**Background**

Receptions in clinics, offices and public buildings want a machine that greets visitors, answers questions on a screen, leads them to a room and checks them for fever. We need a screen-faced wheeled service robot with two gesturing arms and a thermal camera. We are a specialist maker selling through dealers, who install and repair it with hand tools.

**Goals**

- Build 1,000 a year.
- Lead visitors at 1 m/s, move off in any direction and turn on the spot.
- Run 5 h between charges and dock by itself.
- Carry a landscape touch screen of at least 10 inches, its touch area always 800 to 1,200 mm above the floor.
- Hold the thermal camera at least 1,200 mm up, looking where the screen looks.
- Face a visitor up to 50° to either side without driving.
- Wave and point; the hands carry nothing.
- Show its state by light on every side.

**Constraints**

- At most 720 mm wide, 580 mm deep, 1,550 mm high and 55 kg.
- Dry indoor floors, with ramps to 5°, on which it must also stand without power.
- Stop within 0.5 m from full speed, and before a stair edge in any direction.
- Withstand a 100 N shove on the head without tipping, a 50 N knock on the camera unit, and a 25 N pull on a hand. The arm may yield but not break.
- Closing gaps must spare fingers (ISO 13854).
- Emergency stop within reach; one person can push the robot when it is stopped or flat.
- The dock's two contacts are 135 mm above the floor and 72 mm apart.
- The thermal camera is a barrel 54 mm across and 49 mm long, with two M3 threads 20 mm apart in its back.
- We have an assembly and test hall and a small machine shop. Suppliers cover castings, plastics, rubber, sheet metal, machining, extrusions, wire forms, harnesses and circuit boards.

## Design

**What the brief loads**

I take 46 kg, or 451 N, as the rated mass. The hardest cases are the shove on the head, stopping without power, and a hand pulled with the arm held out.

**1. Moving off in any direction**

Two driven wheels with casters turn on the spot but can't sidestep. Four omni wheels can, but on an uneven floor they need springs. I use three omni wheels of 150 mm, 120° apart and 215 mm from the centre, unsprung, because three always touch.

At 130 rpm the rim runs at 1.02 m/s. Straight ahead, two wheels drive at 30° to the travel, so the robot can reach 1.02/0.866 = 1.18 m/s.

The price is stability. The edge of the wheel triangle is only 107.5 mm from the centre, so a push at 958 mm lifts a wheel at 451 × 0.1075/0.958 = 51 N. Three sprung ball casters, 222 mm out and 3 mm off the floor, catch the tilt. I estimate that it then tips at about 80 N. A base at the 580 mm limit would raise that only to about 91 N, so the wheels, casters, cliff sensors and lower base must move out to it, and low ballast must bring the robot to 54 kg: 91 × 54/46 = 107 N. That is toward a caster. Between a caster and a wheel the edge is only 0.85 times as far out: 68 N now, 91 N then, so supports must be added there. The front caster then stands 129 mm ahead of the front wheels, where a 5° ramp rises 11.3 mm, so beyond their 3 mm gap the casters must give 9 mm instead of 8.

**2. Stopping and standing without power**

Each gearmotor has a spring-applied brake: 0.15 N·m × 25 = 3.75 N·m at the wheel.

- A 5° ramp pulls with 39 N. In the worst direction one wheel takes two thirds: 26 N × 0.075 m = 2.0 N·m. The motor's rated 4 N·m also covers the climb.
- Straight ahead, two wheels brake with 2 × 50 × 0.866 = 87 N, or 1.9 m/s². With 0.1 s to act, the robot stops on the level from 1 m/s in 0.37 m and from 0.3 m/s in 54 mm. Down a 5° ramp only 87 − 39 = 48 N is left, and 1 m/s takes about 0.6 m.

Six cliff sensors see the floor 90 to 150 mm beyond the wheels. The controller therefore allows 1 m/s only straight ahead, over floor that the depth camera has seen, and 0.3 m/s otherwise and within 1 m of stairs on its map. Down ramps, which it knows from its map and its tilt sensor, it allows 0.7 m/s instead of 1 m/s, and 0.2 m/s instead of 0.3 m/s.

**3. Screen height sets the head**

The head's axis is 958 mm up. The 11.6 inch screen leans back 27° and nods 20° up and 10° down, which keeps its active area between about 931 and 1,111 mm. The camera stands on three posts on the head's own bridge, so it follows the face.

**4. A spine instead of a neck**

A central neck is the shorter load path, but it would stand in the middle of the waist light. I carry the head on two 10 mm aluminium plates behind the waist. The head's slot then faces the spine, away from visitors.

The offset costs bending: some 15 kg at 137 mm gives 20 N·m, and a shove from behind adds 100 × 0.29 = 29 N·m. In the narrow part of the two feet that is 49,000/(2 × 10 × 32²/6) = 14 MPa.

The waist turns ±60° on two 6812 bearings 26 mm apart between centres. The shove loads the upper one with 100 × 375/26 = 1.4 kN. The loom passes through the 34 mm bore.

**5. Head and arms on one axis**

Shoulders below the head would need a torso where the open waist is. I put them on the head's axis: the head turns on a fixed hollow shaft, and the arm's spindle turns inside it. The head nods without moving the arms.

One servo type drives waist, head and both shoulder pitches, each through 20:80 teeth of module 1.25. Its 3 N·m peak gives 12 N·m, which I limit to 10, 6 and 11 N·m. At 11 N·m the tooth force is 11/0.05/cos 20° = 234 N, within the servo's 300 N radial rating.

| Axis | Needed (masses estimated) | Rated / peak, N·m |
|---|---|---|
| Waist | 1.36 kg·m² with both arms out, to 60°/s in 0.3 s: 4.7 | 5.5 / 10 |
| Head | 1 kg camera unit, 0.38 m up, and 1 kg of display, 0.14 m ahead, at 10° down: 2.0 | 4 / 6 |
| Shoulder pitch, roll | 2 kg at 0.2 m: 3.9 | 5.5 / 11 |
| Arm twist, elbow | 0.8 kg at 0.15 m: 1.2 | 2 / 4 |
| Forearm twist | hand balanced on its axis | 1 / 2 |

A 25 N pull at the knuckles of a hanging arm asks 25 × 0.414 = 10.4 N·m of the shoulder. Held out, the arm adds 3.9 N·m of its own, and the shoulder is meant to yield at 11 N·m. The upper twist bearing sees 25 × 0.30 = 7.5 N·m from the pull, against 12.

At the camera's height the 50 N knock gives 50 × 0.38 = 19 N·m about the head's axis, more than the servo holds. The head swings onto two rubber sleeves, which share about 215 N.

**6. Fingers near moving covers**

The hard rim of the upper arm stays 25 mm below the shoulder's neck, and a soft rubber lip fills the gap. The elbow's crease has no such room.

The arms hang 296 mm from the middle. At 281 mm the upper arm would come down to about 21 mm from the shoulder disc, just below the neck, and the soft thumb of a hanging hand to about 16 mm from the skirt.

**7. Power, charge and stop**

The pack holds 25.6 × 25 = 640 Wh. Docking at 20 % leaves 512 Wh, or 5.1 h at an estimated mean of 100 W.

Each contact of the stop button drops one of two relays in series, and the brakes close. A release button feeds the brakes from the pack's charge port, so the robot can be pushed. Where cables twist, they are loose high-flex cores in a sleeve, tied at the middle of the joint's range.

**8. Light on every side**

A light ring runs round the base. The lidar looks out through a slot in its front, which cuts the ring low there, so a lit dome at the waist covers the front.

**Making, at 1,000 a year**

- **Covers:** injection moulded in PC-ABS or ABS, 3 mm walls on large shells and 2.4 mm on small ones, with draft and cored bosses. Lit parts are PC.
- **Frames:** laser-cut and bent 5052 sheet. Holes that must line up are reamed after bending. The shoulder forks are S355, since they carry the whole arm.
- **Column:** four sawn 6063 extrusions.
- **Shafts, housings and flanges:** turned or milled 6061. Gears and axles are 42CrMo4.
- **Soft parts:** silicone fingers, NBR lips.
- **Bought:** motors, servos, wheels, casters, bearings, battery, computers, drivers, display and sensors.

**Assembly and service**

1. Bolt three wheel modules to the chassis; add casters, battery and uprights.
2. Build the waist, set its gear mesh and bolt it on the column.
3. Fit apron, band, light ring and electronics.
4. Build the head aside and lower it over the spine's feet. Pins carry it until it is bolted.
5. Fit the skirt, then the arms from the shoulder outward.
6. Fit the posts and the finished camera unit; last, the display through the face.

A wheel slides off once the skirt and the apron are off and the band is raised; the band's screws lie under the skirt. The camera's plug lies inside the head, so changing that unit means taking the display out.

**Check against the brief**

- **Volume:** the processes suit 1,000 a year; assembly, at about four robots a working day, has to be timed.
- **Size:** met, 678 × 522 × 1,390 mm, or 678 × 580 × 1,390 mm once the base is widened.
- **Mass:** not shown yet. The rated 46 kg is within 55 kg, but my sum of the pieces is nearer 50 kg; weigh the first build, and cut the ballast so that the whole stays at 54 kg.
- **Speed and directions:** met, 1.18 m/s ahead, except down ramps. Missed there, as the controller holds it to 0.7 m/s so that it can stop within 0.5 m. To lead at 1 m/s there too, the wheel brakes must grow from 0.15 to at least 0.2 N·m, and their grip be tested.
- **Running time:** not shown. The 5.1 h rests on a mean of 100 W, but electronics, lights and open brakes alone are rated at some 80 W. The mean with driving and losses has to be worked out and tested; above 102 W the pack must grow.
- **Docking:** contact positions met, 135 mm up and 72 mm apart; the wider base must set them about 7.2° instead of 8° off its middle to keep that. Docking to be tested.
- **Screen:** met, 11.6 inches, 931 to 1,111 mm.
- **Camera:** height met, its lenses stay above 1,300 mm throughout the nod. The pod takes the given barrel, 54 × 49 mm, on its two M3 threads 20 mm apart. It shares the screen's heading, and its bracket and pod tilt it up 15°. Level, it would look some 260 mm under a face that is 1,600 mm up; tilted, it looks 1,000 × tan 15° = 268 mm higher at 1 m, at about 1,615 mm, and the nod moves that between about 1,430 and 2,030 mm. Its view of a standing visitor's face is to be tested.
- **Facing visitors:** met, 60°.
- **Gestures:** torque met on estimated masses. The controller, not a stop, keeps the arms off the body; the 25 mm it must leave there for fingers has to be worked out for every pose. The servos have no brakes, so a raised arm can sink when the emergency stop is pressed. Their windings are shorted when power is off, so that it sinks slowly; to be tested.
- **Light:** ring and dome cover all sides; brightness to be tested.
- **Ramp:** holding met, 2.0 of 3.75 N·m, or 2.3 with the ballast. Driving onto it to be tested, as a caster then takes load off the wheels.
- **Stopping:** 0.37 m on the level, or 0.41 m with the ballast, to be tested for grip. Down a 5° ramp 1 m/s would take about 0.6 m on the brakes alone, or 0.8 m with the ballast, so the controller allows 0.7 m/s there: 0.07 + 0.7²/(2 × 48/46) = 0.30 m, or 0.40 m with the ballast.
- **Stair edges:** 54 mm, or 58 mm with the ballast, against 90 mm at 0.3 m/s; at full speed it depends on the depth camera, so near stairs on its map the robot keeps to 0.3 m/s. Down a 5° ramp the ballasted robot would need all 90 mm, so there the 0.3 m/s drops to 0.2 m/s, which takes 47 mm. To be tested.
- **Shove of 100 N:** missed. A wheel lifts at 51 N, and it tips at about 80 N, or 68 N between a wheel and a caster, the weakest direction. There the 107 N of the wider, ballasted base falls to 91 N, so the added supports have to be worked out. All this rests on the same estimate, so the first build must be pulled at the head in every direction.
- **Knock and hand pull:** to be tested. The knock also lifts a wheel. At 67 N·m it equals a shove of 70 N, which can tip the base as drawn; the wider one must cure that.
- **Fingers:** under the shoulder the hard rim keeps its 25 mm, but the lip's give is to be tested. Missed at the elbow, where the covers close to about 2 mm. The elbow must fold less or have shorter covers, so that hard edges stay 25 mm apart round a soft lip. The upper arm keeps 36 mm from the shoulder disc, and the soft thumb of a hanging hand 31 mm from the skirt, which must grow no wider at that height.
- **Emergency stop:** provided at the back, to be tested. Missed for someone standing in front, as the stop button is on the back and only about 590 mm up. A second one must go within that person's reach, in series with the first; its place on the head and its leads through the waist have to be worked out.
- **Pushing by hand:** provided, to be tested, also with a pack that has shut itself down.
- **Dealer repair:** hand tools suffice, except for the pressed bearings of waist, head and shoulders; the glued face panel and shoulder rings must be bonded again. Times to be tested.
- **Hinge dowels:** they are a slip fit, and could work out. They face the front covers on the left arm and the rear covers on the right, so both halves have stops that keep them in.
- **Not yet drawn:** the model that follows lacks the wider base with its casters, added supports and ballast, the stronger brakes, the changed elbow and the second stop button. All of them hold up its release.

design.py (build123d, millimetres) builds the pieces and their assembly, and ends with product, the parts list, where each made piece names the folder of its shop programs. Its other words: bodies: what moves as one, the first standing still; joins: how the copies of a body hold; joints: a tree, each at 0 in the pose drawn; stops: copies that meet at the end of a range; couples: gears, screws, belts and cables; rolls: how it runs on the floor; cables: drawn only; order: each copy with the way it comes from, and how far; show: about six seconds of the product at work; along: threaded on before the wire is fixed; yearly: how many are made in a year; spec: the ratings, loads, sizes and flows of such a product; drives: what moves each axis; tools: tool points with their payload. Part 1 of 5:

FILE: design.py
"""Reception robot with a thermal camera hat: three omni wheels, waist, nodding head and two five-axis arms."""

import re
from functools import cache
from itertools import pairwise
from math import acos, asin, atan2, cos, degrees, hypot, pi, radians, sin, sqrt, tan

from build123d import *


# ---- Threads and moulding
PITCH = {3: 0.5, 4: 0.7, 5: 0.8, 6: 1.0}
CLEAR = {3: 3.4, 4: 4.5, 5: 5.5, 6: 6.6}
DRILL_POINT = 118
LEAD_IN = 0.5
SHELL, COVER = 3, 2.4  # walls of the large shells and of the small covers
LAP, COVER_LAP, LAP_PLAY = 3, 1.5, 0.24  # stepped joint between two half shells
DRAFT = 1
INLAY_PLAY = 0.5  # round a ring, pane or lens that lies in a moulded recess
WELL_FLOOR = 2
INSERT_D, INSERT_L = 5, 6
CLINCH_HOLE, STUB_HOLE = 5.4, 4.2  # for self-clinching M4 nuts and M3 standoffs
PRESS_FIT, SLIP_FIT = 0.02, 0.02  # off and on the size of a bearing's or a dowel's hole
CLAMP_GAP = 0.5  # a shaft or housing ends short by this, so that its screws clamp the bearings' rings
SPACER_PLAY = 0.6  # between a turning spacer's land and the bore round it; less than the shaft's lead-in can catch
TIE_HOLE = 6  # a pair takes a cable tie
FAR = 700

# ---- Chassis and wheel drives
CHASSIS_R, CHASSIS_Z, PLATE = 246, 39, 6
DECK_Z = CHASSIS_Z + PLATE
WHEEL_ANGLES, CASTER_ANGLES, CASTER_R = (60, 180, 300), (0, 120, 240), 222  # angles count from the front
WHEEL_R, WHEEL_W, ROLLERS, ROLLER_R = 75, 38, 9, 9
MOTOR_FACE, MOTOR_D, MOTOR_L, MOTOR_PILOT, MOTOR_PCD, MOTOR_SHAFT = 144, 57, 124, 24, 45, 10
BLOCK, BLOCK_L = 60, 44
BLOCK_FEET = [(x, z) for x in (-23, 23) for z in (9, 35)]
WHEEL_BEARING = (12, 28, 8)  # 6001
WHEEL_SEAT, RETAINER = 22, 2
AXLE_D, AXLE_HUB, AXLE_START, WHEEL_END = 12, 20, 3.5, 90
WHEEL_MID, AXLE_END = WHEEL_END - WHEEL_W / 2, WHEEL_END - 0.5  # the end screw clamps the hub and both inner rings
KEY, KEY_L, KEY_DEPTH = 4, 22, 2.5  # ISO 773 form A
MOTOR_KEY, SERVO_KEY = (3, 1.2, 4.5, 14.5), (2, 0.8, 9, 25)  # ISO 773 form A: width, height over the shaft, from, to
CASTER_BALL, CASTER_LIFT, CASTER_TRAVEL = 38, 3, 8  # the balls touch at a tilt of 1.5 degrees and end it at 5.5; they roll over a sill of 10, and give way to a ramp of 5 degrees
CASTER_D, CASTER_FLANGE, CASTER_SCREWS = 47, 4, [(-31, 0), (31, 0)]
CLIFF_R, CLIFF_ANGLE, CLIFF_FLAT, CLIFF_DIP = 232, 22, 7.3, 20  # a cliff sensor on each side of each wheel; its beam dips by so many degrees
GUARD_W, GUARD_GAP, GUARD_R, GUARD_LEAD_R = 110, 5, 238, 218  # the roof over each wheel, and where the sensors' leads are tied on it

# ---- Column, battery and electronics
UPRIGHT, UPRIGHT_WALL, UPRIGHT_WEB, UPRIGHT_X, UPRIGHT_Y, COLUMN_TOP = 30, 2, 7, 75, 112, 614
PANEL, PANEL_BEND, PANEL_SCREW_Z = 3, 4, (300, 500)
PANEL_X, PANEL_Y = UPRIGHT_X + UPRIGHT / 2, UPRIGHT_Y + UPRIGHT / 2
TRAY, TRAY_Z, TRAY_SCREW_R = 2, DECK_Z + BLOCK, MOTOR_FACE + BLOCK_L / 2
BATTERY, BATTERY_Z = (220, 150, 160), TRAY_Z + TRAY
STRAP, STRAP_W, STRAP_SCREWS = 2, 44, [(x, y) for x in (-126, 126) for y in (-12, 12)]
LIDAR_Y, LIDAR_Z, LIDAR_SCREWS = -186, 170, [(x, y) for x in (-20, 20) for y in (-20, 20)]
DEPTH_CAMERA, DEPTH_Y, DEPTH_Z, DEPTH_SCREW_X = (130, 32, 32), -162, 544, 40
DRIVER, DRIVER_Z, DRIVER_SCREW = (96, 56, 28), (330, 400, 470), 54
COMPUTER, COMPUTER_Z, COMPUTER_SCREWS = (130, 110, 45), 445, [(u, v) for u in (-71, 71) for v in (-40, 40)]
CONVERTER, CONVERTER_Z = (96, 60, 30), DRIVER_Z[0]
EAR = 3  # mounting ears of the bought boxes
POWER_BOARD, POWER_BOARD_Z = (170, 120), 367
CONTROLLER, CONTROLLER_Z = (110, 70), 400
FAN, FAN_T, FAN_HOLES, FAN_Z = 60, 15, 50, 462
BOARD, BOARD_EDGE, BOARD_CORNER, STANDOFF = 1.6, 5, 3, 10

# ---- Base covers
BASE_R, APRON_Z, BAND_Z, RING_Z, SKIRT_Z, SKIRT_TOP = 260, 36, 98, 191, 207, 638
BAND_TOP_R, BAND_GAP, RING_R, RING_WALL, FLANGE_R = 259, 0.6, 255, 2.5, 230
SCAN_SLOT_Y, SCAN_SLOT_Z = -106, 195.5
RING_BREAK, RING_BREAK_GAP = 120, 1  # the light ring is in three arcs
POST_R, POST_ANGLES, BAND_POST_D = 238, range(30, 360, 60), 10
SONAR_Z, SONAR_D, SONAR_HOLE, SONAR_FACE, SONAR_ANGLES, INFRARED_ANGLES = 149, 16, 16.5, (36, 19), (-68, -36, 0, 36, 68), (-52, 52)
REAR_SONAR_ANGLES, RECEIVER_ANGLE, SENSOR_SOCKET = (160, 200), 180, 14  # the socket lies so far behind a sensor's face
STRIP, STRIP_H, STRIP_ARC = 1.5, 38, 156
CONTACT_Z, CONTACT_D, CONTACT_H, CONTACT_STUD, CONTACT_ANGLES = 135, 22, 2, 15, (172, 188)
SKIRT_LINE = [(258.5, 180), (251, 300), (239, 420), (215, 540), (178, 638), (168, 660)]
SKIRT_SCREWS = [(x * side, z) for x, z in ((190, 268), (160, 468)) for side in (-1, 1)]
FRONT_SKIRT_SCREWS = [(x, z + 32) for x, z in SKIRT_SCREWS]  # a key from behind passes over the rear panel's wings
SKIRT_RIB_X, SEAM_RIB_Z, RIB = (-110, -44, 44, 110), range(225, 630, 65), 1.4
WINDOW, WINDOW_Z, WINDOW_T, WINDOW_LEDGE, WINDOW_POCKET = (255, 73), 560, 1.5, 6, (56, 44, 0.4)
STOP_Y, STOP_Z, STOP_TILT, STOP_DISH, STOP_HOLE = 198, 590, 20, (44, 78, 17), 22.5  # the dish: across its floor, across its rim, deep
POWER_X, POWER_Z, POWER_FLOOR, POWER_HOLE, POWER_RECESS = 66, 588, 175, 16.2, 24  # the power button, and the charge socket opposite
RELEASE_Z, RELEASE_FLOOR = 548, 190  # the button that frees the wheel brakes, under the charge socket
VENT, VENT_X, VENT_Z = (56, 5), (-33, 33), (250, 264, 278, 434, 448, 462, 476, 490)

# ---- Gears and servos
MODULE, GEAR_TEETH, PINION_TEETH, BACKLASH, PRESSURE_ANGLE = 1.25, 80, 20, 0.1, 20
CENTRES, GEAR_TIP, PINION_TIP = MODULE * (GEAR_TEETH + PINION_TEETH) / 2, MODULE * (GEAR_TEETH + 2) / 2, MODULE * (PINION_TEETH + 2) / 2
GEAR_W, PINION_W, PINION_HUB, PINION_GAP, SERVO_SHAFT = 10, 12, 8, 7, 8
BODY_SERVO, ROLL_SERVO, ELBOW_SERVO = (58, 32, 40, 14), (58, 32, 36, 14), (46, 28, 34, 11)  # length, width, depth, axis to end
BODY_SERVO_HOLES, BODY_SERVO_NOSE = [(u, v) for u in (-9, 38) for v in (-11, 11)], (20, 6)  # the nose holds the outer output bearing
ROLL_SERVO_HOLES = [(u, v) for u in (30.5, 39) for v in (-10, 10)]
ELBOW_SERVO_HOLES, ELBOW_SERVO_SIDE = [(29, -7), (29, 7)], (30, 8)
HORN_D, HORN_PCD, HORN_DOWEL, HORN_SEAT, HORN_SLOT_PLAY = 22, 15, (3, 8), 5.5, 0.6
FORK_DOWEL, FORK_SEAT, FORK_DOWEL_FLOAT = (3, 14), 4.5, 0.3
IDLER_BEARING, IDLER_FLANGE, IDLER_FLOAT = (4, 13, 5), (15, 1), 0.5  # F624
TWIST_D, WRIST_D, TWIST_L, TWIST_HORN, TWIST_PCD, TWIST_BACK_PCD, TWIST_BORE = 42, 36, 68, 5, 21, 26, 11  # the bore passes a bus plug
TWIST_OUTPUT = (28, 8)  # the inner ring of its crossed-roller bearing

# ---- Waist
WAIST_BEARING, WAIST_SPAN, WAIST_PCD, WAIST_BORE = (60, 78, 10), 36, 87, 34  # 6812
WAIST_PRELOAD = 0.1  # the outer spacer is longer than the inner by this, which takes up the balls' play
FIXED_R, TURNING_R, TURNING_Z, CYLINDER_PCD, CYLINDER_PILOT = 170, 162, 630, 50, 40
WAIST_GEAR_Z = COLUMN_TOP - BODY_SERVO[2] - PINION_GAP - 1 - GEAR_W
WAIST_TOP = TURNING_Z + PLATE
WAIST_RANGE, STOP_POST_R, STOP_POST = 60, 100, (14, 15)
RIM_Z, RIM_TOP, RIM_R, RIM_TOP_R, RIM_END = 639, 675, 177, 160, 10
RIM_SCREW_R, RIM_ANGLES = 151, (-80, -45, 45, 80)
DOME_Y, DOME_R, DOME_TOP, DOME_SCREWS = -16, 131, 706, [(-126, 42), (126, 42), (0, -155)]
LIGHT_BOARD, LIGHT_BOARD_Y = (130, 40), -66

# ---- Spine
SPINE, SPINE_X, SPINE_FRONT, SPINE_BACK = 10, 30, 121, 153
SPINE_PLAY, SPINE_LEAD_IN, SPINE_SLOT_PLAY = 0.15, 2, 0.2  # between a plate and its foot, the chamfer on the foot, and round a pin in its slot
SPINE_BOLT_Z, FOOT_SCREW_Y, FOOT_DOWEL_Y, FOOT_TOP = (700, 756), (62, 142), (76, 128), 790
SPINE_PIN, SPINE_PIN_Z, SPINE_STAY, SPINE_STAY_Z = (6, 2 * SPINE), 684, (10, 2 * SPINE_X), 778
FOOT_X = SPINE_X - SPINE_PLAY - SPINE / 2
LOOM_APART, LOOM_D, HEAD_LEAD_D, COMB, COMB_Z = 11, 7, 5, 8, 718
SPINE_ROWS = [(615, 190, 185), (660, 167, 171), (705, 155, 165), (750, 153, 167), (795, 163, 178), (840, 186, 197), (885, 210, 214), (935, 227, 227)]  # z, half width, depth
SPINE_EDGE = [(RIM_END, RIM_TOP), (28, 716), (62, 764), (128, 830), (205, 918)]  # y, z
SPINE_TOP, SCOOP, LINER_TOP = 925, (137, 133), 808
SPINE_PANEL, SPINE_PANEL_Z = (140, 116, 0.6), 852  # wide, high, sunk
SPINE_SCREWS = [(side * x, z) for x, z in ((FOOT_X, 662), (SPINE_X + SPINE / 2, 765)) for side in (-1, 1)]
LINER_SCREWS, LINER_SEAT = [(-96, 715), (96, 715)], 98

# ---- Head
AXIS_Z, HEAD_R, TILT = 958, 219, 27
FLANK_X, FLANK_R, FLARE_X, FLANK_HOLE = 199, 123, 168, 52
FACE_Y, FACE_R, FACE_RING_H, FACE_T = 134, 160, 9, 2
SCREEN, DISPLAY, DISPLAY_SCREWS = (256, 144), (264, 152, 4), [(x, z) for x in (-110, 110) for z in (-55, 55)]
CARRIER, CARRIER_SCREWS, HATCH, DISPLAY_PLUG = 2, [(x, z) for x in (-70, 70) for z in (-90, 90)], (236, 140), 62
CAMERA_Z, CHIN_ANGLE, CHIN = 122, 30, (55, 25)
HEAD_COMPUTER, STUB_L = (120, 90), 16
SPEAKER, SPEAKER_X, SPEAKER_Y, SPEAKER_PORT, SPEAKER_SCREW = (64, 28, 26), 195.4, 90, (38, 8), 25  # in the flanks, behind the black rings
SPEAKER_GASKET, SPEAKER_BOSS, GRILLE_R, GRILLE_W, GRILLE_ARC = (62, 15), 6, (79, 85, 91), 2, 50
GASKET, GASKET_ROOM = 2, 1.4  # foam, free and squeezed
SLOT_W, SLOT_Z = 90, (-152, 26)
HEAD_RIB_ANGLES = [start + angle for start in (0, 180) for angle in (-40, -16, 16, 40)]
CAP, CAP_ANGLE, CAP_H, MIC_PCD, MIC_SEAT, MIC_PORT, MIC_DUCT = (150, 100), 13, 21, 56, 227.5, 2, 5
BEZEL_R, BEZEL_IN, BEZEL_H, BEZEL_FLOOR, DISC_R, DISC_TOP = 120, 98, 8, 2, 68, 222

# ---- Head frame and shoulder pivots
YOKE, YOKE_BEND, YOKE_X, YOKE_Y, YOKE_H, YOKE_SCREW_Z = 5, 7, 116, 64, 90, (-28, 28)
SHOULDER_BEARING, HEAD_BEARING = (30, 42, 7), (50, 65, 7)  # 6806, 6810
PIVOT_END, PIVOT_PCD, HEAD_BEARING_X, CIRCLIP = 190, 52, 173, (47, 57, 2)  # groove of DIN 471, 50 x 2
FLANGE_X, FLANGE_D, FLANGE_T, HUB_D, RING_GEAR_PCD = 195.5, 162, 7, 88, 76
SHELL_SCREW_R, SHELL_SCREW_ANGLES = 75, (-120, -60, 60, 120)  # a key passes the shoulder disc
BRIDGE_SCREW_R, BRIDGE_SCREW_ANGLES, BRIDGE_HOLE = 66, (0, 2 * TILT), 4.3
ADAPTER_X, ADAPTER_D, ADAPTER_T, ADAPTER_BORE, ADAPTER_PCD, GEAR_WEB = 206, 90, 8, 16, 23, 5
SHOULDER_GEAR_X = YOKE_X - PINION_GAP - 1 - GEAR_W
BRIDGE, BRIDGE_BEND, BRIDGE_Z, BRIDGE_Y = 4, 5, 105, (-44, 40)
BUFFER, BUFFER_PIN, HORN_R, HEAD_UP, HEAD_DOWN = (14, 20), 6, 96, 20, 10
STAY_D, STAY_AT, DOWEL, HEAD_FLOAT = 14, (-84, -32), (4, 10), 1
HUB_BOARD = (100, 46)

# ---- Arms: z counts from the shoulder's roll axis, +x is outward
ARM_X, ARM_RISE = 296, 16  # far enough out for a finger between the upper arm and the shoulder's disc
BALL_R, BALL_SLICE, NECK_R, NECK_END, SEAM = 43, 25, 33, -73, 0.8
TWIST_Z, ELBOW_Z, WRIST_Z, KNUCKLE_Z = -122, -205, -337, -430
UPPER_ARM_R, ELBOW_R, ELBOW_BALL, ELBOW_FLAT, ELBOW_EAR, ELBOW_NOTCH = 41, 37.5, 33, 20.5, 17, (42, 35)
FOREARM_ROWS = [(25, -37, 39, 37), (-5, -38, 39, 38), (-35, -41, 39, 39), (-65, -42, 38.5, 39), (-95, -37, 36.5, 37), (-125, -33, 33, 33), (-150, -31, 31, 31)]  # z from the elbow, inner x, outer x, half depth
HAND_ROWS = [(-322, 30, 30), (-346, 32.5, 32), (-370, 36, 33), (-394, 38, 31), (-418, 38.5, 24), (-442, 37, 14)]  # z, half width, half thickness
HAND_LIGHT_Z, HAND_LIGHT_R, HAND_LIGHT_FLOOR = -379, 22, 23
FINGER_D, FINGER_X, THUMB_AT, THUMB_FLOOR, THUMB_TURN = 15, (-24, -8, 8, 24), (19, -406), 9, 22
THUMB_WALL, THUMB_STEM, THUMB_BARB = 1.6, 7, 9
BRACKET, BRACKET_BEND, BRACKET_PLAY = 3, 4, 0.15  # play on each side of a servo
SHOULDER_SCREWS, DISC_SCREW_Y = [(y, z) for y in (-10, 10) for z in (-7, 13)], 26.5
SHOULDER_FORK, ELBOW_FORK = (26, 66, -46, 28, (-20, -54)), (23, 47, -29, 25, (-14, -37))  # half gap, drop, cover screws, width, cover pegs
FORK_TIP, FORK_SCREW_X, PEG_HOLE, PEG_PLAY = 12, 6.5, 5, 0.2
LIP_X, LIP_H, LIP_T, LIP_LAP = -30, 25, 3.6, 7  # the soft lip under the shoulder's neck keeps the hard rim a finger's 25 away (ISO 13854)
LINK_BRACKET, LINK_BRACKET_W, PALM_SCREWS = 3, 28, [(-8, -22), (8, -22), (0, -36)]
TWIST_FACE = -SHOULDER_FORK[1] - TWIST_L - TWIST_HORN
WRIST_FACE = ELBOW_Z - ELBOW_FORK[1] - TWIST_L - TWIST_HORN
LINK_REACH = TWIST_FACE - ELBOW_Z - ELBOW_SERVO_SIDE[0]
JOIN_Y = 8  # where the bosses of two half covers meet

# ---- Hat
HAT_Y, HAT_Z, HAT_CURVE, HAT_RIM, HAT_TRAY = 30, 1270, 620, 7, 11
HAT_CORNERS = [(-106, -38, 32), (106, -38, 32), (0, 115, 45)]  # x, y, radius
HAT_POSTS, HAT_POST_D, HAT_POST_TOP = [(-92, -30), (92, -30), (0, 114)], 12, 1246
HAT_POST_FLATS, HAT_POST_HOLE, HAT_ACCESS = (10, 8), 15, 9
HAT_SCREWS, HAT_PAD = [(side * x, y, z) for x, y, z in ((62, -42, 1250.5), (36, 96, 1253.5)) for side in (-1, 1)], 4
POD_Y, POD_Z, POD_R, POD_FRONT, POD_LEAN, LENS_R = 16, 1341, 49, -14, 15, 32  # the camera looks up by the lean, at a standing visitor's face
THERMAL_D, THERMAL_Y, THERMAL_FOOT, THERMAL_SCREW_X = 54, (-9, 40), 1270, 10
HAT_LEAD, MIC_LEAD, POD_TAPER, POD_TILT = (18, 114), 8, 9, 7
POD_VENT, POD_VENT_AT = (24, 3), (22, 1310)

# ---- Ribbed rubber bushes that guard the cables: hole, length, flange. They are slit, and go in after the plug has passed
YOKE_BUSH, GEAR_BUSH, LEAD_BUSH = (22, YOKE, 26), (ADAPTER_BORE, GEAR_WEB, 17.2), (TWIST_BORE, BRACKET, 14)
YOKE_LEAD = (-52, -52)

# ---- Plugs on the three boards
POWER_PLUGS = {"battery": (70, -13), "dock": (-66, -50), "socket": (70, -50), "charge": (29, -50), "converter": (72, 14), "wheel 1": (-70, -26), "wheel 2": (-70, -8), "wheel 3": (-70, 10),
               "brakes": (46, 2), "waist": (-62, 48), "loom": (-40, 48), "stop": (10, 50), "controller": (43.75, 50), "release": (61, 29.5), "key": (-12.5, 50), "pack switch": (-24, 50)}
HUB_PLUGS = {"loom": (0, -13), "head": (0, 14), "left shoulder": (28, -13), "right shoulder": (-28, -13), "left arm": (28, 14), "right arm": (-28, 14)}
LIGHT_PLUG, PLUG_H = (0, 12), 10
MAIN_FUSE_AT, MAIN_FUSE_PEG = (58, -26), 2.4
BATTERY_SOCKETS = [(-34, 50), (-7, 50), (20, 50), (47, 50)]  # output, charge port, ON input, CAN


# ---------------------------------------------------------------- sketches, tools and features
X, Y, Z = Vector(1, 0, 0), Vector(0, 1, 0), Vector(0, 0, 1)
SPIN = Plane(origin=(0, 0, 0), x_dir=-Y, z_dir=-X)  # radius and height of a body of revolution


def facing(at, way, across=None):
    """A place whose z points along way."""
    return Location(Plane(origin=at, z_dir=way, x_dir=across))


def polar(r, angle):
    return r * cos(radians(angle)), r * sin(radians(angle))


def circle_of(pcd, count, start=0):
    return [polar(pcd / 2, start + 360 * k / count) for k in range(count)]


def round_base(angle, r, z):
    """A place on the base, so many degrees from the front, with z outward and y up."""
    return Rot(0, 0, angle) * facing((0, -r, z), -Y, X)


def board_holes(size):
    """In the corners, and on a large board also in the middle of each edge."""
    steps = (-1, 0, 1) if size[0] > 150 else (-1, 1)
    return [(u * (size[0] / 2 - BOARD_EDGE), v * (size[1] / 2 - BOARD_EDGE)) for u in steps for v in steps if u or v]


def arc_slot(r, middle, arc, width):
    with BuildSketch() as slot:
        SlotArc(Edge.make_three_point_arc(*[polar(r, middle + k * arc / 2) for k in (-1, 0, 1)]), width)
    return slot.sketch


def corners(profile):
    """The corners of a closed profile; a third number chamfers its corner."""
    out = []
    for before, here, after in zip([profile[-1], *profile], profile, [*profile[1:], profile[0]]):
        if len(here) == 2:
            out.append(here)
        else:
            out += [tuple(Vector(here[:2]) + (Vector(other[:2]) - Vector(here[:2])).normalized() * here[2])[:2] for other in (before, after)]
    return out


def outline(*path):
    """A face through corners; a list between two corners holds a point of an arc, or the points of a spline."""
    edges, start, between = [], path[0], []
    for step in (*path[1:], path[0]):
        if isinstance(step, list):
            between = step
            continue
        points = [Vector(p) for p in (start, *between, step)]
        edges.append(Edge.make_spline(points) if len(points) > 3 else Edge.make_three_point_arc(*points) if between else Edge.make_line(*points))
        start, between = step, []
    face = Face(Wire(edges))
    return face if face.normal_at().Z > 0 else -face


def section(profile):
    """The half section of a turned piece."""
    return Plane.XZ * outline(*corners(profile))


def spun(*path):
    return Solid.revolve(SPIN * outline(*path), 360, Axis.Z)


def crown(r, rim, top):
    """The arc of a spherical cap, from its rim to the axis."""
    radius = (r**2 + (top - rim) ** 2) / (2 * (top - rim))
    return (r, rim), [(r / 2, top - radius + sqrt(radius**2 - r**2 / 4))], (0, top)


def rounded(points, radius):
    face = outline(*points)
    return face.fillet_2d(radius, face.vertices())


def strip(path, thick, inside):
    """The section of a sheet that is bent along a centre line."""
    path = [Vector(p) for p in path]
    ways = [(b - a).normalized() for a, b in pairwise(path)]
    lefts = [Z.cross(w) for w in ways]
    mitres = [lefts[0], *((a + b) * (1 / (1 + a.dot(b))) for a, b in pairwise(lefts)), lefts[-1]]
    face = outline(*[p + m * thick / 2 for p, m in zip(path, mitres)], *[p - m * thick / 2 for p, m in zip(path, mitres)][::-1])
    for p, m, (a, b) in zip(path[1:], mitres[1:], pairwise(ways)):
        for side in (1, -1):
            corner = face.vertices().sort_by_distance(p + m * side * thick / 2)[0]
            face = face.fillet_2d(inside if a.cross(b).Z * side > 0 else inside + thick, [corner])
    return face


def gear_outline(teeth):
    """Involute teeth, the first on the x axis."""
    pitch = MODULE * teeth / 2
    base, root, tip = pitch * cos(radians(PRESSURE_ANGLE)), pitch - 1.25 * MODULE, pitch + MODULE
    involute = lambda r: tan(a := acos(min(base / r, 1))) - a
    half = lambda r: degrees((pi * MODULE / 2 - BACKLASH) / (2 * pitch) + involute(pitch) - involute(r))
    path = []
    for k in range(teeth):
        at = lambda r, side: polar(r, 360 * k / teeth + side * half(r))
        path += [at(root, -1), [at(pitch, -1)], at(tip, -1), at(tip, 1), [at(pitch, 1)], at(root, 1)]
    return outline(*path)


def slab(x=(-FAR, FAR), y=(-FAR, FAR), z=(-FAR, 2 * FAR)):
    return Solid.make_box(x[1] - x[0], y[1] - y[0], z[1] - z[0], Plane((x[0], y[0], z[0])))


def ball(r, z=0):
    return spun((0, z - r), [(r, z)], (0, z + r))


def rod(d, start, end, draft=0):
    """A round along z, d across at its start, that widens by its draft."""
    return spun((0, start), (d / 2, start), (d / 2 + abs(end - start) * tan(radians(draft)), end), (0, end))


def along_y(x, z, y=0):
    return facing((x, y, z), Y, X)


def oblong(size, start, end, draft=0):
    """A slot-shaped prism along z that widens by its draft."""
    grow = 2 * abs(end - start) * tan(radians(draft))
    with BuildPart() as prism:
        for z, more in ((start, 0), (end, grow)):
            with BuildSketch(Plane.XY.offset(z)):
                SlotOverall(size[0] + more, size[1] + more)
        loft(ruled=True)
    return prism.part


def sunk_field(at, wide, high, corner):
    """A rounded prism with draft, which outlines a shallow field in a shell."""
    with BuildPart() as prism:
        with BuildSketch():
            RectangleRounded(wide, high, corner)
        extrude(amount=70, taper=-DRAFT)
    return at * prism.part


def lofted(rows):
    """A smooth body through ellipses: z, from x, to x, half depth."""
    rings = [Pos((x0 + x1) / 2, 0, z) * Rot(0, 0, -90) * oval(depth, (x1 - x0) / 2) for z, x0, x1, depth in rows]
    return Solid.make_loft(rings)


def oval(a, b):
    ring = [Vector(a * cos(k * pi / 12), b * sin(k * pi / 12)) for k in range(24)]
    return Wire([Edge.make_spline(ring, periodic=True, parameters=list(range(25)))])


def tap(d, depth, blind=True):
    """A tapped hole at each of the current places; a blind one is drilled three pitches deeper."""
    core, floor = (d - PITCH[d]) / 2, -depth - 3 * PITCH[d]
    point = [(core, -depth), (core, floor), (0, floor - core / tan(radians(DRILL_POINT / 2)))] if blind else [(0, -depth)]
    add(spun((0, 0), (d / 2, 0), (d / 2, -depth), *point), mode=Mode.SUBTRACT)


def drill(d, depth):
    add(rod(d, 0, -depth), mode=Mode.SUBTRACT)


def ream(d, depth):
    """A blind hole for a dowel, 1.5 deeper than the dowel goes."""
    floor = -depth - 1.5
    add(spun((0, 0), (d / 2, 0), (d / 2, floor), (0, floor - d / 2 / tan(radians(DRILL_POINT / 2)))), mode=Mode.SUBTRACT)


def half_shell(body, wall, lip):
    """The half of a hollow body on +y. One of a pair has the lip of the stepped joint, the other its rebate."""
    lap = LAP if wall == SHELL else COVER_LAP
    shell = (body(0) & slab(y=(-lap * lip, FAR))) - body(wall)
    if lip:
        return shell - (slab(y=(-FAR, 0.02)) - body(wall / 2 + LAP_PLAY / 2))
    return shell - (body(wall / 2 - LAP_PLAY / 2) & slab(y=(-1, lap + LAP_PLAY)))


def rib(foot, top, height):
    """A rib along z with draft; it spans the two ranges of x at its foot and at its top."""
    ends = []
    for (x0, x1), z in ((foot, 0), (top, height)):
        half = RIB / 2 + z * tan(radians(0.6))
        ends.append(Pos(0, 0, z) * outline((x0, -half), (x1, -half), (x1, half), (x0, half)).outer_wire())
    return Solid.make_loft(ends, ruled=True)


def add_seam_ribs(places, body):
    """Ribs behind the rebate, which keep the other half's lip from being pushed in. Each place is on the inner wall, with x outward."""
    ribs = Part() + [at * rib((-3, 1.5), (-3.6, 1.5), 55) for at in places]
    add((ribs & body(1)) - (slab(y=(-1, LAP + LAP_PLAY)) - body(SHELL + LAP_PLAY)))


WELLS = {2.9: (3.2, 6.2, 1.4), 3: (3.4, 6.4, 1.4), 3.5: (3.9, 7.4, 1.8), 4: (5, 8.6, 1.8)}  # hole, bore, wall
BOSSES = {2.2: (1.7, 4.8), 2.9: (2.3, 6), 3.5: (2.8, 7), 4: (INSERT_D, 9)}  # pilot, outside


def well_room(screw, reach=90):
    """What a recessed screw needs: its hole through the floor, and the bore for its head."""
    hole, bore, _ = WELLS[screw]
    return spun((0, -0.2), (hole / 2, -0.2), (hole / 2, WELL_FLOOR), (bore / 2, WELL_FLOOR), (bore / 2 + reach * tan(radians(DRAFT)), reach), (0, reach))


def add_wells(screw, places, within):
    """Sleeves for recessed screws, from each place up to the wall."""
    for at in places:
        add(at * rod(WELLS[screw][1] + 2 * WELLS[screw][2], 0, 80, DRAFT) & within)
        add(at * well_room(screw), mode=Mode.SUBTRACT)


def add_bosses(screw, places, within):
    """Cored bosses for thread-forming screws or M4 inserts, from each place up to the wall."""
    pilot, outside = BOSSES[screw]
    for at in places:
        hole = spun((0, -1), (pilot / 2, -1), (pilot / 2, INSERT_L), (pilot / 2 - 60 * tan(radians(0.6)), INSERT_L + 60), (0, INSERT_L + 60))
        add(at * (rod(outside, 0, 64, 0.6) - hole) & within)


def mirrored(piece):
    with BuildPart() as other:
        add(piece)
        mirror(about=Plane.YZ, mode=Mode.REPLACE)
    return other.part


# ---------------------------------------------------------------- chassis and wheel drives
UPRIGHT_AT = [(UPRIGHT_X, UPRIGHT_Y), (-UPRIGHT_X, UPRIGHT_Y), (-UPRIGHT_X, -UPRIGHT_Y), (UPRIGHT_X, -UPRIGHT_Y)]
POST_AT = [polar(POST_R, a - 90) for a in POST_ANGLES]
CASTER_AT = [Rot(0, 0, a) * Pos(0, -CASTER_R) for a in CASTER_ANGLES]
MOTOR_HOLES = circle_of(MOTOR_PCD, 4, 45)
CLIFF_AT = [Rot(0, 0, a + side * CLIFF_ANGLE) * Pos(0, -CLIFF_R) for a in WHEEL_ANGLES for side in (-1, 1)]


@cache
def make_chassis_plate():
    """The wheels' slots are open, so that a wheel slides off its axle once the apron is off and the band is raised."""
    hole = outline((-4, CLIFF_FLAT + 0.1), [(0, -SONAR_HOLE / 2)], (4, CLIFF_FLAT + 0.1))
    with BuildPart() as plate:
        with BuildSketch():
            Circle(CHASSIS_R)
            for angle in WHEEL_ANGLES:
                with Locations(Rot(0, 0, angle)):
                    with Locations((0, -MOTOR_FACE - WHEEL_END)):
                        RectangleRounded(2 * WHEEL_R - 6, 2 * WHEEL_W + 8, 8, mode=Mode.SUBTRACT)
                    with Locations(*[(x, -MOTOR_FACE - z) for x, z in BLOCK_FEET]):
                        Circle(CLEAR[6] / 2, mode=Mode.SUBTRACT)
            with Locations(*UPRIGHT_AT):
                Circle(CLEAR[6] / 2, mode=Mode.SUBTRACT)
            with Locations(*POST_AT):
                Circle(CLEAR[4] / 2, mode=Mode.SUBTRACT)
            with Locations(*[at * Pos(0, -CASTER_D / 2) for at in CASTER_AT]):
                SlotCenterToCenter(CASTER_D, CASTER_D + 0.5, rotation=90, mode=Mode.SUBTRACT)
            add([at * hole for at in CLIFF_AT], mode=Mode.SUBTRACT)
        extrude(amount=PLATE)
        with Locations(*[at * Pos(x, y, PLATE) for at in CASTER_AT for x, y in CASTER_SCREWS]):
            tap(5, PLATE, blind=False)
    return plate.part


BLOCK_BORE = [(0, 0), (MOTOR_PILOT / 2 + LEAD_IN, 0), (MOTOR_PILOT / 2, LEAD_IN), (MOTOR_PILOT / 2, WHEEL_SEAT), (WHEEL_BEARING[1] / 2, WHEEL_SEAT),
              (WHEEL_BEARING[1] / 2, BLOCK_L - LEAD_IN), (WHEEL_BEARING[1] / 2 + LEAD_IN, BLOCK_L), (0, BLOCK_L)]


@cache
def make_wheel_block():
    """One bore carries both bearings and pilots the gearmotor."""
    with BuildPart() as block:
        with BuildSketch():
            Rectangle(BLOCK, BLOCK)
            with Locations(*MOTOR_HOLES):
                Circle(CLEAR[4] / 2, mode=Mode.SUBTRACT)
        extrude(amount=BLOCK_L)
        revolve(section(BLOCK_BORE), Axis.Z, mode=Mode.SUBTRACT)
        with Locations(*[facing((x, -BLOCK / 2, z), -Y) for x, z in BLOCK_FEET]):
            tap(6, 13)
        with Locations(facing((0, BLOCK / 2, BLOCK_L / 2), Y)):
            tap(5, 9)
    return block.part


AXLE_PROFILE = [(0, 17), (MOTOR_SHAFT / 2, 17), (MOTOR_SHAFT / 2, AXLE_START, LEAD_IN), (AXLE_HUB / 2, AXLE_START, LEAD_IN), (AXLE_HUB / 2, WHEEL_SEAT - 1, LEAD_IN), (8, WHEEL_SEAT - 1),
                (8, WHEEL_SEAT), (AXLE_D / 2, WHEEL_SEAT), (AXLE_D / 2, AXLE_END, LEAD_IN), (0, AXLE_END)]
KEY_Z, DRIVE_SLOT, DRIVE_SLOT_END = WHEEL_MID - 6, MOTOR_KEY[0] + 0.04, MOTOR_KEY[3] + 1.5


@cache
def make_wheel_axle():
    """The gearmotor's key slides into the slot of its hub."""
    with BuildPart() as axle:
        revolve(section(AXLE_PROFILE), Axis.Z)
        with BuildSketch(Plane(origin=(AXLE_D / 2, 0, KEY_Z), x_dir=Z, z_dir=X)):
            SlotOverall(KEY_L, KEY)
        extrude(amount=-KEY_DEPTH, mode=Mode.SUBTRACT)
        with BuildSketch(Plane(origin=(AXLE_HUB / 2, 0, 0), x_dir=Z, z_dir=X)):
            SlotOverall(2 * DRIVE_SLOT_END, DRIVE_SLOT)
        extrude(amount=-AXLE_HUB / 2 + 4, mode=Mode.SUBTRACT)
        with Locations((0, 0, AXLE_END)):
            tap(5, 10)
    return axle.part


def spacer_profile(bore, outside, length, land=None):
    """land: the diameter and the length of a band that centres the spacer in its housing until the shaft is in."""
    band = []
    if land:
        start, end = (length - land[1]) / 2, (length + land[1]) / 2
        band = [(outside / 2, start), (land[0] / 2, start, LEAD_IN), (land[0] / 2, end, LEAD_IN), (outside / 2, end)]
    return [(bore / 2, 0, LEAD_IN), (outside / 2, 0, 0.3), *band, (outside / 2, length, 0.3), (bore / 2, length, LEAD_IN)]


@cache
def make_spacer(*sizes):
    with BuildPart() as spacer:
        revolve(section(spacer_profile(*sizes)), Axis.Z)
    return spacer.part


WHEEL_SPACER = (AXLE_D + 0.1, 16, BLOCK_L - WHEEL_SEAT - 2 * WHEEL_BEARING[2])


GUARD_TOP, RETAINER_R = WHEEL_R + GUARD_GAP + RETAINER, MOTOR_FACE + BLOCK_L


@cache
def make_bearing_retainer():
    """Rises behind the wheel and is bent out over it, as a guard to which the sensors' leads are tied; z is outward, y up."""
    half, roof, reach = GUARD_W / 2, GUARD_TOP - RETAINER / 2, GUARD_R - RETAINER_R
    with BuildPart() as plate:
        extrude(Plane.YZ * strip([(-23, RETAINER / 2), (roof, RETAINER / 2), (roof, reach)], RETAINER, RETAINER), half, both=True)
        back = rounded([(-23, -23), (23, -23), (23, 23), (half, 58), (half, 2 * roof), (-half, 2 * roof), (-half, 58), (-23, 23)], 7)
        extrude(back, reach, dir=Z, mode=Mode.INTERSECT)
        top = rounded([(-half, -10), (half, -10), (half, reach - 8), (half - 30, reach), (30 - half, reach), (-half, reach - 8)], 5)
        extrude(Plane.XZ * top, 2 * roof, both=True, mode=Mode.INTERSECT)
        with Locations((0, 0, RETAINER)):
            drill(MOTOR_PILOT, RETAINER)
            with Locations(*MOTOR_HOLES):
                drill(CLEAR[4], RETAINER)
        with Locations(along_y(0, GUARD_LEAD_R - RETAINER_R - 2, GUARD_TOP)), GridLocations(40, 14, 3, 2):
            drill(TIE_HOLE, RETAINER)
    return plate.part


# ---------------------------------------------------------------- column
UPRIGHT_L = COLUMN_TOP - DECK_Z
UPRIGHT_VOID = UPRIGHT / 2 - UPRIGHT_WALL - UPRIGHT_WEB / 2


@cache
def upright_section():
    with BuildSketch() as profile:
        RectangleRounded(UPRIGHT, UPRIGHT, 1.5)
        with GridLocations(UPRIGHT_WEB + UPRIGHT_VOID, UPRIGHT_WEB + UPRIGHT_VOID, 2, 2):
            RectangleRounded(UPRIGHT_VOID, UPRIGHT_VOID, 1.5, mode=Mode.SUBTRACT)
        Circle((6 - PITCH[6]) / 2, mode=Mode.SUBTRACT)
    return profile.sketch


@cache
def make_upright():
    with BuildPart() as upright:
        extrude(upright_section(), UPRIGHT_L)
        with Locations(facing((0, 0, 0), -Z), (0, 0, UPRIGHT_L)):
            tap(6, 16, blind=False)
        with Locations(*[facing(way * UPRIGHT / 2 + Z * (z - DECK_Z), way) for way in (X, Y) for z in PANEL_SCREW_Z]):
            tap(4, 8)
    return upright.part


BAND_POST_L = RING_Z - SHELL - DECK_Z


@cache
def make_post(d, length, thread):
    with BuildPart() as post:
        with BuildSketch():
            Circle(d / 2)
        extrude(amount=length)
        with Locations(facing((0, 0, 0), -Z), (0, 0, length)):
            tap(thread, 3 * thread)
    return post.part


TRAY_SCREWS = [polar(TRAY_SCREW_R, a - 90) for a in WHEEL_ANGLES]


@cache
def make_battery_tray():
    """Lies on the three wheel blocks; four lips locate the pack."""
    lip = BATTERY[1] / 2 + 0.5 + TRAY / 2
    with BuildPart() as tray:
        with BuildSketch():
            RectangleRounded(290, 2 * lip - 14, 8)
            with Locations(*[(0.92 * x, y + 14) for x, y in TRAY_SCREWS[::2]]):
                RectangleRounded(46, 50, 8)
            with Locations((0, TRAY_SCREW_R - 50)):
                RectangleRounded(50, 124, 8)
            with Locations(*TRAY_SCREWS):
                Circle(CLEAR[5] / 2, mode=Mode.SUBTRACT)
        extrude(amount=TRAY)
        for x in (-100, 40):
            extrude(Plane.YZ.offset(x) * strip([(-lip, 20), (-lip, TRAY / 2), (lip, TRAY / 2), (lip, 20)], TRAY, TRAY), 60, dir=X)
        with Locations(*[(x, y, TRAY) for x, y in STRAP_SCREWS]):
            drill(CLINCH_HOLE, TRAY)
    return tray.part


BATTERY_PAD, BATTERY_FOAM, BATTERY_PAD_SIZE = 4, 6, (200, 40)


@cache
def make_battery_strap():
    side, top = BATTERY[0] / 2 + 0.5 + STRAP / 2, BATTERY[2] + BATTERY_PAD + STRAP / 2
    with BuildPart() as strap:
        path = [(-136, STRAP / 2), (-side, STRAP / 2), (-side, top), (side, top), (side, STRAP / 2), (136, STRAP / 2)]
        extrude(Plane.XZ * strip(path, STRAP, STRAP), STRAP_W / 2, both=True)
        with Locations(*[(x, y, STRAP) for x, y in STRAP_SCREWS]):
            drill(CLEAR[4], STRAP)
    return strap.part


@cache
def make_battery_pad():
    """Foam that the strap squeezes by a third."""
    with BuildPart() as pad:
        with BuildSketch():
            RectangleRounded(*BATTERY_PAD_SIZE, 4)
        extrude(amount=BATTERY_FOAM)
    return pad.part


def winged_panel(low, high, screws):
    """The outline of a panel between two uprights, with a wing for each skirt screw; y is the height."""
    with BuildSketch() as panel:
        with Locations((0, (low + high) / 2)):
            RectangleRounded(2 * PANEL_X, high - low, 6)
        for x, z in screws[1::2]:
            add(rounded([(-x - 12, z - 12), (0, z - 28), (x + 12, z - 12), (x + 12, z + 12), (0, z + 28), (-x - 12, z + 12)], 8))
        with Locations(*[(x, z) for x in (-UPRIGHT_X, UPRIGHT_X) for z in PANEL_SCREW_Z]):
            Circle(CLEAR[4] / 2, mode=Mode.SUBTRACT)
    return panel.sketch


@cache
def make_front_panel():
    """Braces the column, and carries the lidar on its lower shelf and the depth camera on its upper one; z is forward, y up."""
    low, high, lidar, camera = LIDAR_Z - PANEL / 2, DEPTH_Z - PANEL / 2, -LIDAR_Y - PANEL_Y, -DEPTH_Y - PANEL_Y
    with BuildPart() as panel:
        extrude(winged_panel(225, 530, FRONT_SKIRT_SCREWS), PANEL)
        extrude(Plane.YZ * strip([(low, lidar + 32), (low, PANEL / 2), (high, PANEL / 2), (high, camera + 16)], PANEL, PANEL_BEND), 52, both=True)
        with BuildSketch():
            with Locations(*FRONT_SKIRT_SCREWS):
                Circle(WELLS[4][0] / 2)
            with Locations((0, 310), (0, 490)):
                RectangleRounded(76, 56, 10)
        extrude(amount=PANEL, mode=Mode.SUBTRACT)
        with Locations(*[(u, CONTROLLER_Z + v, PANEL) for u, v in board_holes(CONTROLLER)]):
            tap(3, PANEL, blind=False)
        with Locations(*[along_y(x, lidar + z, LIDAR_Z) for x, z in LIDAR_SCREWS], *[along_y(x, camera, DEPTH_Z) for x in (-DEPTH_SCREW_X, DEPTH_SCREW_X)]):
            drill(CLEAR[3], PANEL)
    return panel.part


FAN_SCREWS = circle_of(FAN_HOLES * sqrt(2), 4, 45)


@cache
def make_rear_panel():
    with BuildPart() as panel:
        with BuildSketch():
            add(winged_panel(232, 520, SKIRT_SCREWS))
            with Locations((0, FAN_Z)):
                Circle(FAN / 2 - 2, mode=Mode.SUBTRACT)
            with Locations((0, 284)):
                SlotOverall(100, 26, mode=Mode.SUBTRACT)
            with Locations(*SKIRT_SCREWS):
                Circle(CLINCH_HOLE / 2, mode=Mode.SUBTRACT)
            with Locations(*[(u, POWER_BOARD_Z + v) for u, v in board_holes(POWER_BOARD)]):
                Circle(STUB_HOLE / 2, mode=Mode.SUBTRACT)
            with Locations((0, 510)), GridLocations(16, 0, 8, 1):
                Circle(TIE_HOLE / 2, mode=Mode.SUBTRACT)
        extrude(amount=PANEL)
        with Locations(*[(u, FAN_Z + v, PANEL) for u, v in FAN_SCREWS]):
            tap(3, PANEL, blind=False)
    return panel.part


DRIVER_SCREWS = [(-DRIVER_SCREW, 0), (DRIVER_SCREW, 0)]


@cache
def make_side_panel():
    """Takes the three wheel drivers on one side of the column, the computer and the converter on the other."""
    with BuildPart() as panel:
        with BuildSketch():
            with Locations((0, sum(PANEL_SCREW_Z) / 2)):
                RectangleRounded(2 * PANEL_Y - 4, PANEL_SCREW_Z[1] - PANEL_SCREW_Z[0] + 24, 6)
            with Locations(*[(u, z) for u in (-UPRIGHT_Y, UPRIGHT_Y) for z in PANEL_SCREW_Z]):
                Circle(CLEAR[4] / 2, mode=Mode.SUBTRACT)
            with Locations(*[(u, 362) for u in (-82, 82)]):
                SlotOverall(56, 20, rotation=90, mode=Mode.SUBTRACT)
            with Locations(*[(u, z) for u in (-86, 86) for z in (PANEL_SCREW_Z[0] + 16, PANEL_SCREW_Z[1])]), GridLocations(14, 0, 2, 1):
                Circle(TIE_HOLE / 2, mode=Mode.SUBTRACT)
        extrude(amount=PANEL)
        with Locations(*[(u, z, PANEL) for u, _ in DRIVER_SCREWS for z in DRIVER_Z], *[(u, COMPUTER_Z + v, PANEL) for u, v in COMPUTER_SCREWS]):
            tap(3, PANEL, blind=False)
    return panel.part


@cache
def make_board(size):
    with BuildPart() as board:
        with BuildSketch():
            RectangleRounded(*size, BOARD_CORNER)
            with Locations(*board_holes(size)):
                Circle(1.6, mode=Mode.SUBTRACT)
        extrude(amount=BOARD)
    return board.part


@cache
def make_power_board():
    with BuildPart() as board:
        add(make_board(POWER_BOARD))
        with Locations((*MAIN_FUSE_AT, BOARD)):
            drill(MAIN_FUSE_PEG, BOARD)
    return board.part


# ---------------------------------------------------------------- base covers
@cache
def make_apron():
    """Black bowl under the chassis plate, on six lugs."""
    with BuildPart() as apron:
        revolve(SPIN * outline((CHASSIS_R, APRON_Z), (249, APRON_Z), [(252.2, APRON_Z + 1.2)], (254, APRON_Z + 4), [(258.3, 66)], (BASE_R, BAND_Z),
                               (BASE_R - SHELL, BAND_Z), [(255.3, 66)], (251.2, APRON_Z + 5), (249, CHASSIS_Z), (CHASSIS_R, CHASSIS_Z)), Axis.Z)
        with BuildSketch(Plane.XY.offset(APRON_Z)):
            with PolarLocations(POST_R, len(POST_ANGLES), POST_ANGLES[0] - 90):
                add(rounded([(-8, -12), (10, -20), (10, 20), (-8, 12)], 1))
        extrude(amount=SHELL)
        with Locations(*[(x, y, CHASSIS_Z) for x, y in POST_AT]):
            drill(CLEAR[4], SHELL)
    return apron.part


def band_radius(z):
    return BASE_R + (BAND_TOP_R - BASE_R) * (z - BAND_Z) / (RING_Z - BAND_Z)


@cache
def band_blank():
    """The band as it is moulded."""
    with BuildPart() as band:
        revolve(SPIN * outline((BASE_R - SHELL, BAND_Z + BAND_GAP), (BASE_R, BAND_Z + BAND_GAP), (BAND_TOP_R, RING_Z - 2), [(BAND_TOP_R - 0.6, RING_Z - 0.6)],
                               (BAND_TOP_R - 2, RING_Z), (FLANGE_R, RING_Z), (FLANGE_R, RING_Z - SHELL), (BAND_TOP_R - SHELL - 1, RING_Z - SHELL), (BAND_TOP_R - SHELL, RING_Z - SHELL - 1)), Axis.Z)
        with Locations(*[(x, y, RING_Z) for x, y in POST_AT]):
            drill(CLEAR[4], SHELL)
    return band.part


def band_holes():
    sensors = (*SONAR_ANGLES, *INFRARED_ANGLES, *REAR_SONAR_ANGLES, RECEIVER_ANGLE)
    return [(round_base(a, BASE_R, SONAR_Z), SONAR_HOLE) for a in sensors] + [(round_base(a, BASE_R, CONTACT_Z), CLEAR[5]) for a in CONTACT_ANGLES]


@cache
def make_lower_band():
    with BuildPart() as band:
        add(band_blank())
        for at, d in band_holes():
            with Locations(at):
                drill(d, 6)
    return band.part


STRIP_R = band_radius(SONAR_Z - STRIP_H / 2)
INFRARED_FACE = (30, 28)


def strip_windows():
    return [(a, SONAR_FACE) for a in SONAR_ANGLES] + [(a, INFRARED_FACE) for a in INFRARED_ANGLES]


@cache
def make_sonar_strip():
    """Grey sheet, rolled to the band; it stands proud by its thickness"""
    end, low, high = STRIP_ARC / 2 - degrees(STRIP_H / 2 / STRIP_R), SONAR_Z - STRIP_H / 2, SONAR_Z + STRIP_H / 2
    with BuildPart() as sheet:
        revolve(Rot(0, 0, -90) * (SPIN * outline((STRIP_R, low), (STRIP_R + STRIP, low), (STRIP_R + STRIP, high), (STRIP_R, high))), Axis.Z, 180)
        for side in (-1, 1):
            nose = outline((0, -30), (side * 90, -30), (side * 90, 30), (0, 30), (0, STRIP_H / 2 + 0.05), [(side * (STRIP_H / 2 + 0.05), 0)], (0, -STRIP_H / 2 - 0.05))
            add(round_base(side * end, STRIP_R, SONAR_Z) * Solid.extrude(Pos(0, 0, 5) * nose, -Z * 30), mode=Mode.SUBTRACT)
        for angle, size in strip_windows():
            with BuildSketch(round_base(angle, STRIP_R, SONAR_Z)):
                RectangleRounded(size[0] + 0.6, size[1] + 0.6, 5)
            extrude(amount=5, both=True, mode=Mode.SUBTRACT)
    return sheet.part

def scan_slot(more=0):
    side = outline((SCAN_SLOT_Y + more, SCAN_SLOT_Z - more), (SCAN_SLOT_Y + 6 + more, SKIRT_Z + 10), (-FAR, SKIRT_Z + 10), (-FAR, SCAN_SLOT_Z - more))
    return Solid.extrude(Plane.YZ.offset(-FAR / 2) * side, X * FAR)


RING_LUG = 4  # a lug takes the gate, clear of the band's flange


def light_arc_at(side):
    """Turns an arc from the front, where it is drawn, to its place: 1 left, -1 right, 0 rear."""
    return Rot(0, 0, side * RING_BREAK / 2 if side else 180)


@cache
def make_light_arc(side):
    """A third of the lit ring between band and skirt; the lidar scans through the slot in the two front arcs."""
    top, inner, back = SKIRT_Z + 2, RING_R - RING_WALL, light_arc_at(side).inverse()
    arc = RING_BREAK - degrees(RING_BREAK_GAP / RING_R)
    profile = SPIN * outline((FLANGE_R, RING_Z), (RING_R - 1, RING_Z), (RING_R - 0.9, RING_Z + 1), (RING_R - 0.6, top - 3), (inner - 0.6, top - 3), (inner - 0.8, RING_Z + RING_WALL + 0.8),
                             (inner - 1.6, RING_Z + RING_WALL), (FLANGE_R, RING_Z + RING_WALL))
    with BuildPart() as ring:
        revolve(Rot(0, 0, -arc / 2) * profile, Axis.Z, arc)
        with BuildSketch(Plane.XY.offset(RING_Z)):
            with Locations((0, -FLANGE_R)):
                SlotCenterToCenter(2 * RING_LUG, 10, rotation=90)
        extrude(amount=RING_WALL)
        with Locations(*[back * Pos(x, y, RING_Z + RING_WALL) for x, y in POST_AT]):
            drill(WELLS[4][0], RING_WALL)
        add([back * scan_slot(), *light_arc_ends()], mode=Mode.SUBTRACT)
    return ring.part


def light_arc_ends():
    """Draft on both ends."""
    lean = (SKIRT_Z - RING_Z) * tan(radians(DRAFT))
    wedge = lambda way: outline((0, RING_Z), (way * 5, RING_Z), (way * 5, SKIRT_Z), (-way * lean, SKIRT_Z))
    return [Rot(0, 0, way * RING_BREAK / 2) * Solid.extrude(Pos(-way * RING_BREAK_GAP, 0, 0) * (Plane.XZ * wedge(way)), -Y * FAR / 2) for way in (1, -1)]


CONTACT_PROFILE = [(0, -CONTACT_STUD), (2.5, -CONTACT_STUD, LEAD_IN), (2.5, 0), (CONTACT_D / 2, 0), (CONTACT_D / 2, CONTACT_H, 1), (0, CONTACT_H)]


@cache
def make_dock_contact():
    """A flat head on an M5 stud; its tag is clamped between two nuts"""
    with BuildPart() as contact:
        revolve(section(CONTACT_PROFILE), Axis.Z)
    return contact.part


@cache
def skirt_body(inset):
    line = [(r - inset, z) for r, z in SKIRT_LINE]
    return spun((0, line[0][1] - 10), line[0], line[1:-1], line[-1], (0, line[-1][1] + 10))


def between(low, high, r_low, r_high, bevel=20):
    """What lies between two seams, whose edges are bevelled outward."""
    slope = tan(radians(bevel))
    return spun((0, low - 6 * slope), (r_low - 6, low - 6 * slope), (r_low + 6, low + 6 * slope), (FAR / 2, low + 6 * slope),
                (FAR / 2, high - 6 * slope), (r_high + 6, high - 6 * slope), (r_high - 6, high + 6 * slope), (0, high + 6 * slope))


SKIRT_SEAT = PANEL_Y + PANEL


def window_prism(less):
    return along_y(0, WINDOW_Z) * oblong((WINDOW[0] - 2 * less, WINDOW[1] - 2 * less), 140, 240, 0.6)


def skirt_radius(inset, z):
    return max(at.X for at, _ in skirt_body(inset).find_intersection_points(Axis((0, 0, z), X)))


def add_skirt_ribs():
    """Ribs that prop the skirt's top on the rim of the fixed disc"""
    for x in SKIRT_RIB_X:
        foot = facing((x, sqrt((FIXED_R + 0.4) ** 2 - (abs(x) - RIB / 2) ** 2), COLUMN_TOP), Y, Z)
        add(foot * rib((-2, PLATE + 2), (-8, PLATE + 3), 34) & skirt_body(1))


@cache
def make_skirt_front():
    with BuildPart() as skirt:
        add(half_shell(skirt_body, SHELL, lip=True))
        add(between(SKIRT_Z, SKIRT_TOP - 0.5, RING_R, RIM_R - 1), mode=Mode.INTERSECT)
        add(window_prism(0) - skirt_body(WINDOW_T), mode=Mode.SUBTRACT)
        add(window_prism(WINDOW_LEDGE), mode=Mode.SUBTRACT)
        add_bosses(4, [along_y(x, z, SKIRT_SEAT) for x, z in FRONT_SKIRT_SCREWS], skirt_body(1))
        add_skirt_ribs()
    return skirt.part


STOP_AT = Pos(0, STOP_Y, STOP_Z) * Rot(STOP_TILT, 0, 0) * along_y(0, 0, -STOP_DISH[2])
POWER_AT, SOCKET_AT = (along_y(x, POWER_Z, POWER_FLOOR) for x in (POWER_X, -POWER_X))
RELEASE_AT = along_y(-POWER_X, RELEASE_Z, RELEASE_FLOOR)
RECESSES = (POWER_AT, SOCKET_AT, RELEASE_AT)
BUTTON_FLOOR = 2.5


def stop_dish(more=0):
    """Wide enough for the fingers that turn the stop button free; its head stands clear of the skirt."""
    floor, rim, depth = STOP_DISH
    foot = floor / 2 + 0.45 * more
    return STOP_AT * spun((0, -more), (foot, -more), (foot + (rim - floor) / 2 / depth * (depth + 4 + more), depth + 4), (0, depth + 4))


def power_recesses(more=0):
    return [at * rod(POWER_RECESS + 2 * more, -more, 50, 4.5) for at in RECESSES]


@cache
def skirt_rear_blank():
    with BuildPart() as skirt:
        add(half_shell(skirt_body, SHELL, lip=False))
        add(between(SKIRT_Z, SKIRT_TOP - 0.5, RING_R, RIM_R - 1), mode=Mode.INTERSECT)
        add_wells(4, [along_y(x, z, SKIRT_SEAT) for x, z in SKIRT_SCREWS], skirt_body(1))
        add([wall & skirt_body(1) for wall in (stop_dish(BUTTON_FLOOR), *power_recesses(BUTTON_FLOOR))])
        add([stop_dish(), *power_recesses()], mode=Mode.SUBTRACT)
        with Locations(*RECESSES):
            drill(POWER_HOLE, BUTTON_FLOOR + 0.5)
        add([along_y(x, z) * oblong(VENT, 205, 265, 0.6) for x in VENT_X for z in VENT_Z], mode=Mode.SUBTRACT)
        add_skirt_ribs()
        add_seam_ribs([facing((way * skirt_radius(SHELL, z), 0.5, z), Y, X * way) for way in (1, -1) for z in SEAM_RIB_Z], skirt_body)
    return skirt.part


@cache
def make_skirt_rear():
    with BuildPart() as skirt:
        add(skirt_rear_blank())
        with Locations(STOP_AT):
            drill(STOP_HOLE, BUTTON_FLOOR + 0.5)
    return skirt.part


@cache
def make_depth_window():
    """The field in front of the camera is sunk."""
    wide, high, deep = WINDOW_POCKET
    with BuildPart() as pane:
        add(window_prism(INLAY_PLAY) & skirt_body(-0.1))
        add(skirt_body(WINDOW_T - 0.04), mode=Mode.SUBTRACT)
        add(sunk_field(along_y(0, WINDOW_Z, 180), wide, high, 8) - skirt_body(deep - 0.1), mode=Mode.SUBTRACT)
    return pane.part


# ---------------------------------------------------------------- waist
PINION_PROFILE = [(SERVO_SHAFT / 2, 0, 0.3), (PINION_TIP, 0, 0.3), (PINION_TIP, PINION_W, 0.3), (10, PINION_W), (10, PINION_W + PINION_HUB, LEAD_IN), (SERVO_SHAFT / 2, PINION_W + PINION_HUB, 0.3)]
PINION_SET_SCREW, PINION_KEYWAY = PINION_W + PINION_HUB / 2, (SERVO_KEY[0], SERVO_SHAFT / 2 + 1)


def cut_teeth(teeth, start, end):
    gaps = outline((-60, -60), (60, -60), (60, 60), (-60, 60)) - gear_outline(teeth)
    extrude(Pos(0, 0, start) * gaps, end - start, dir=Z, mode=Mode.SUBTRACT)
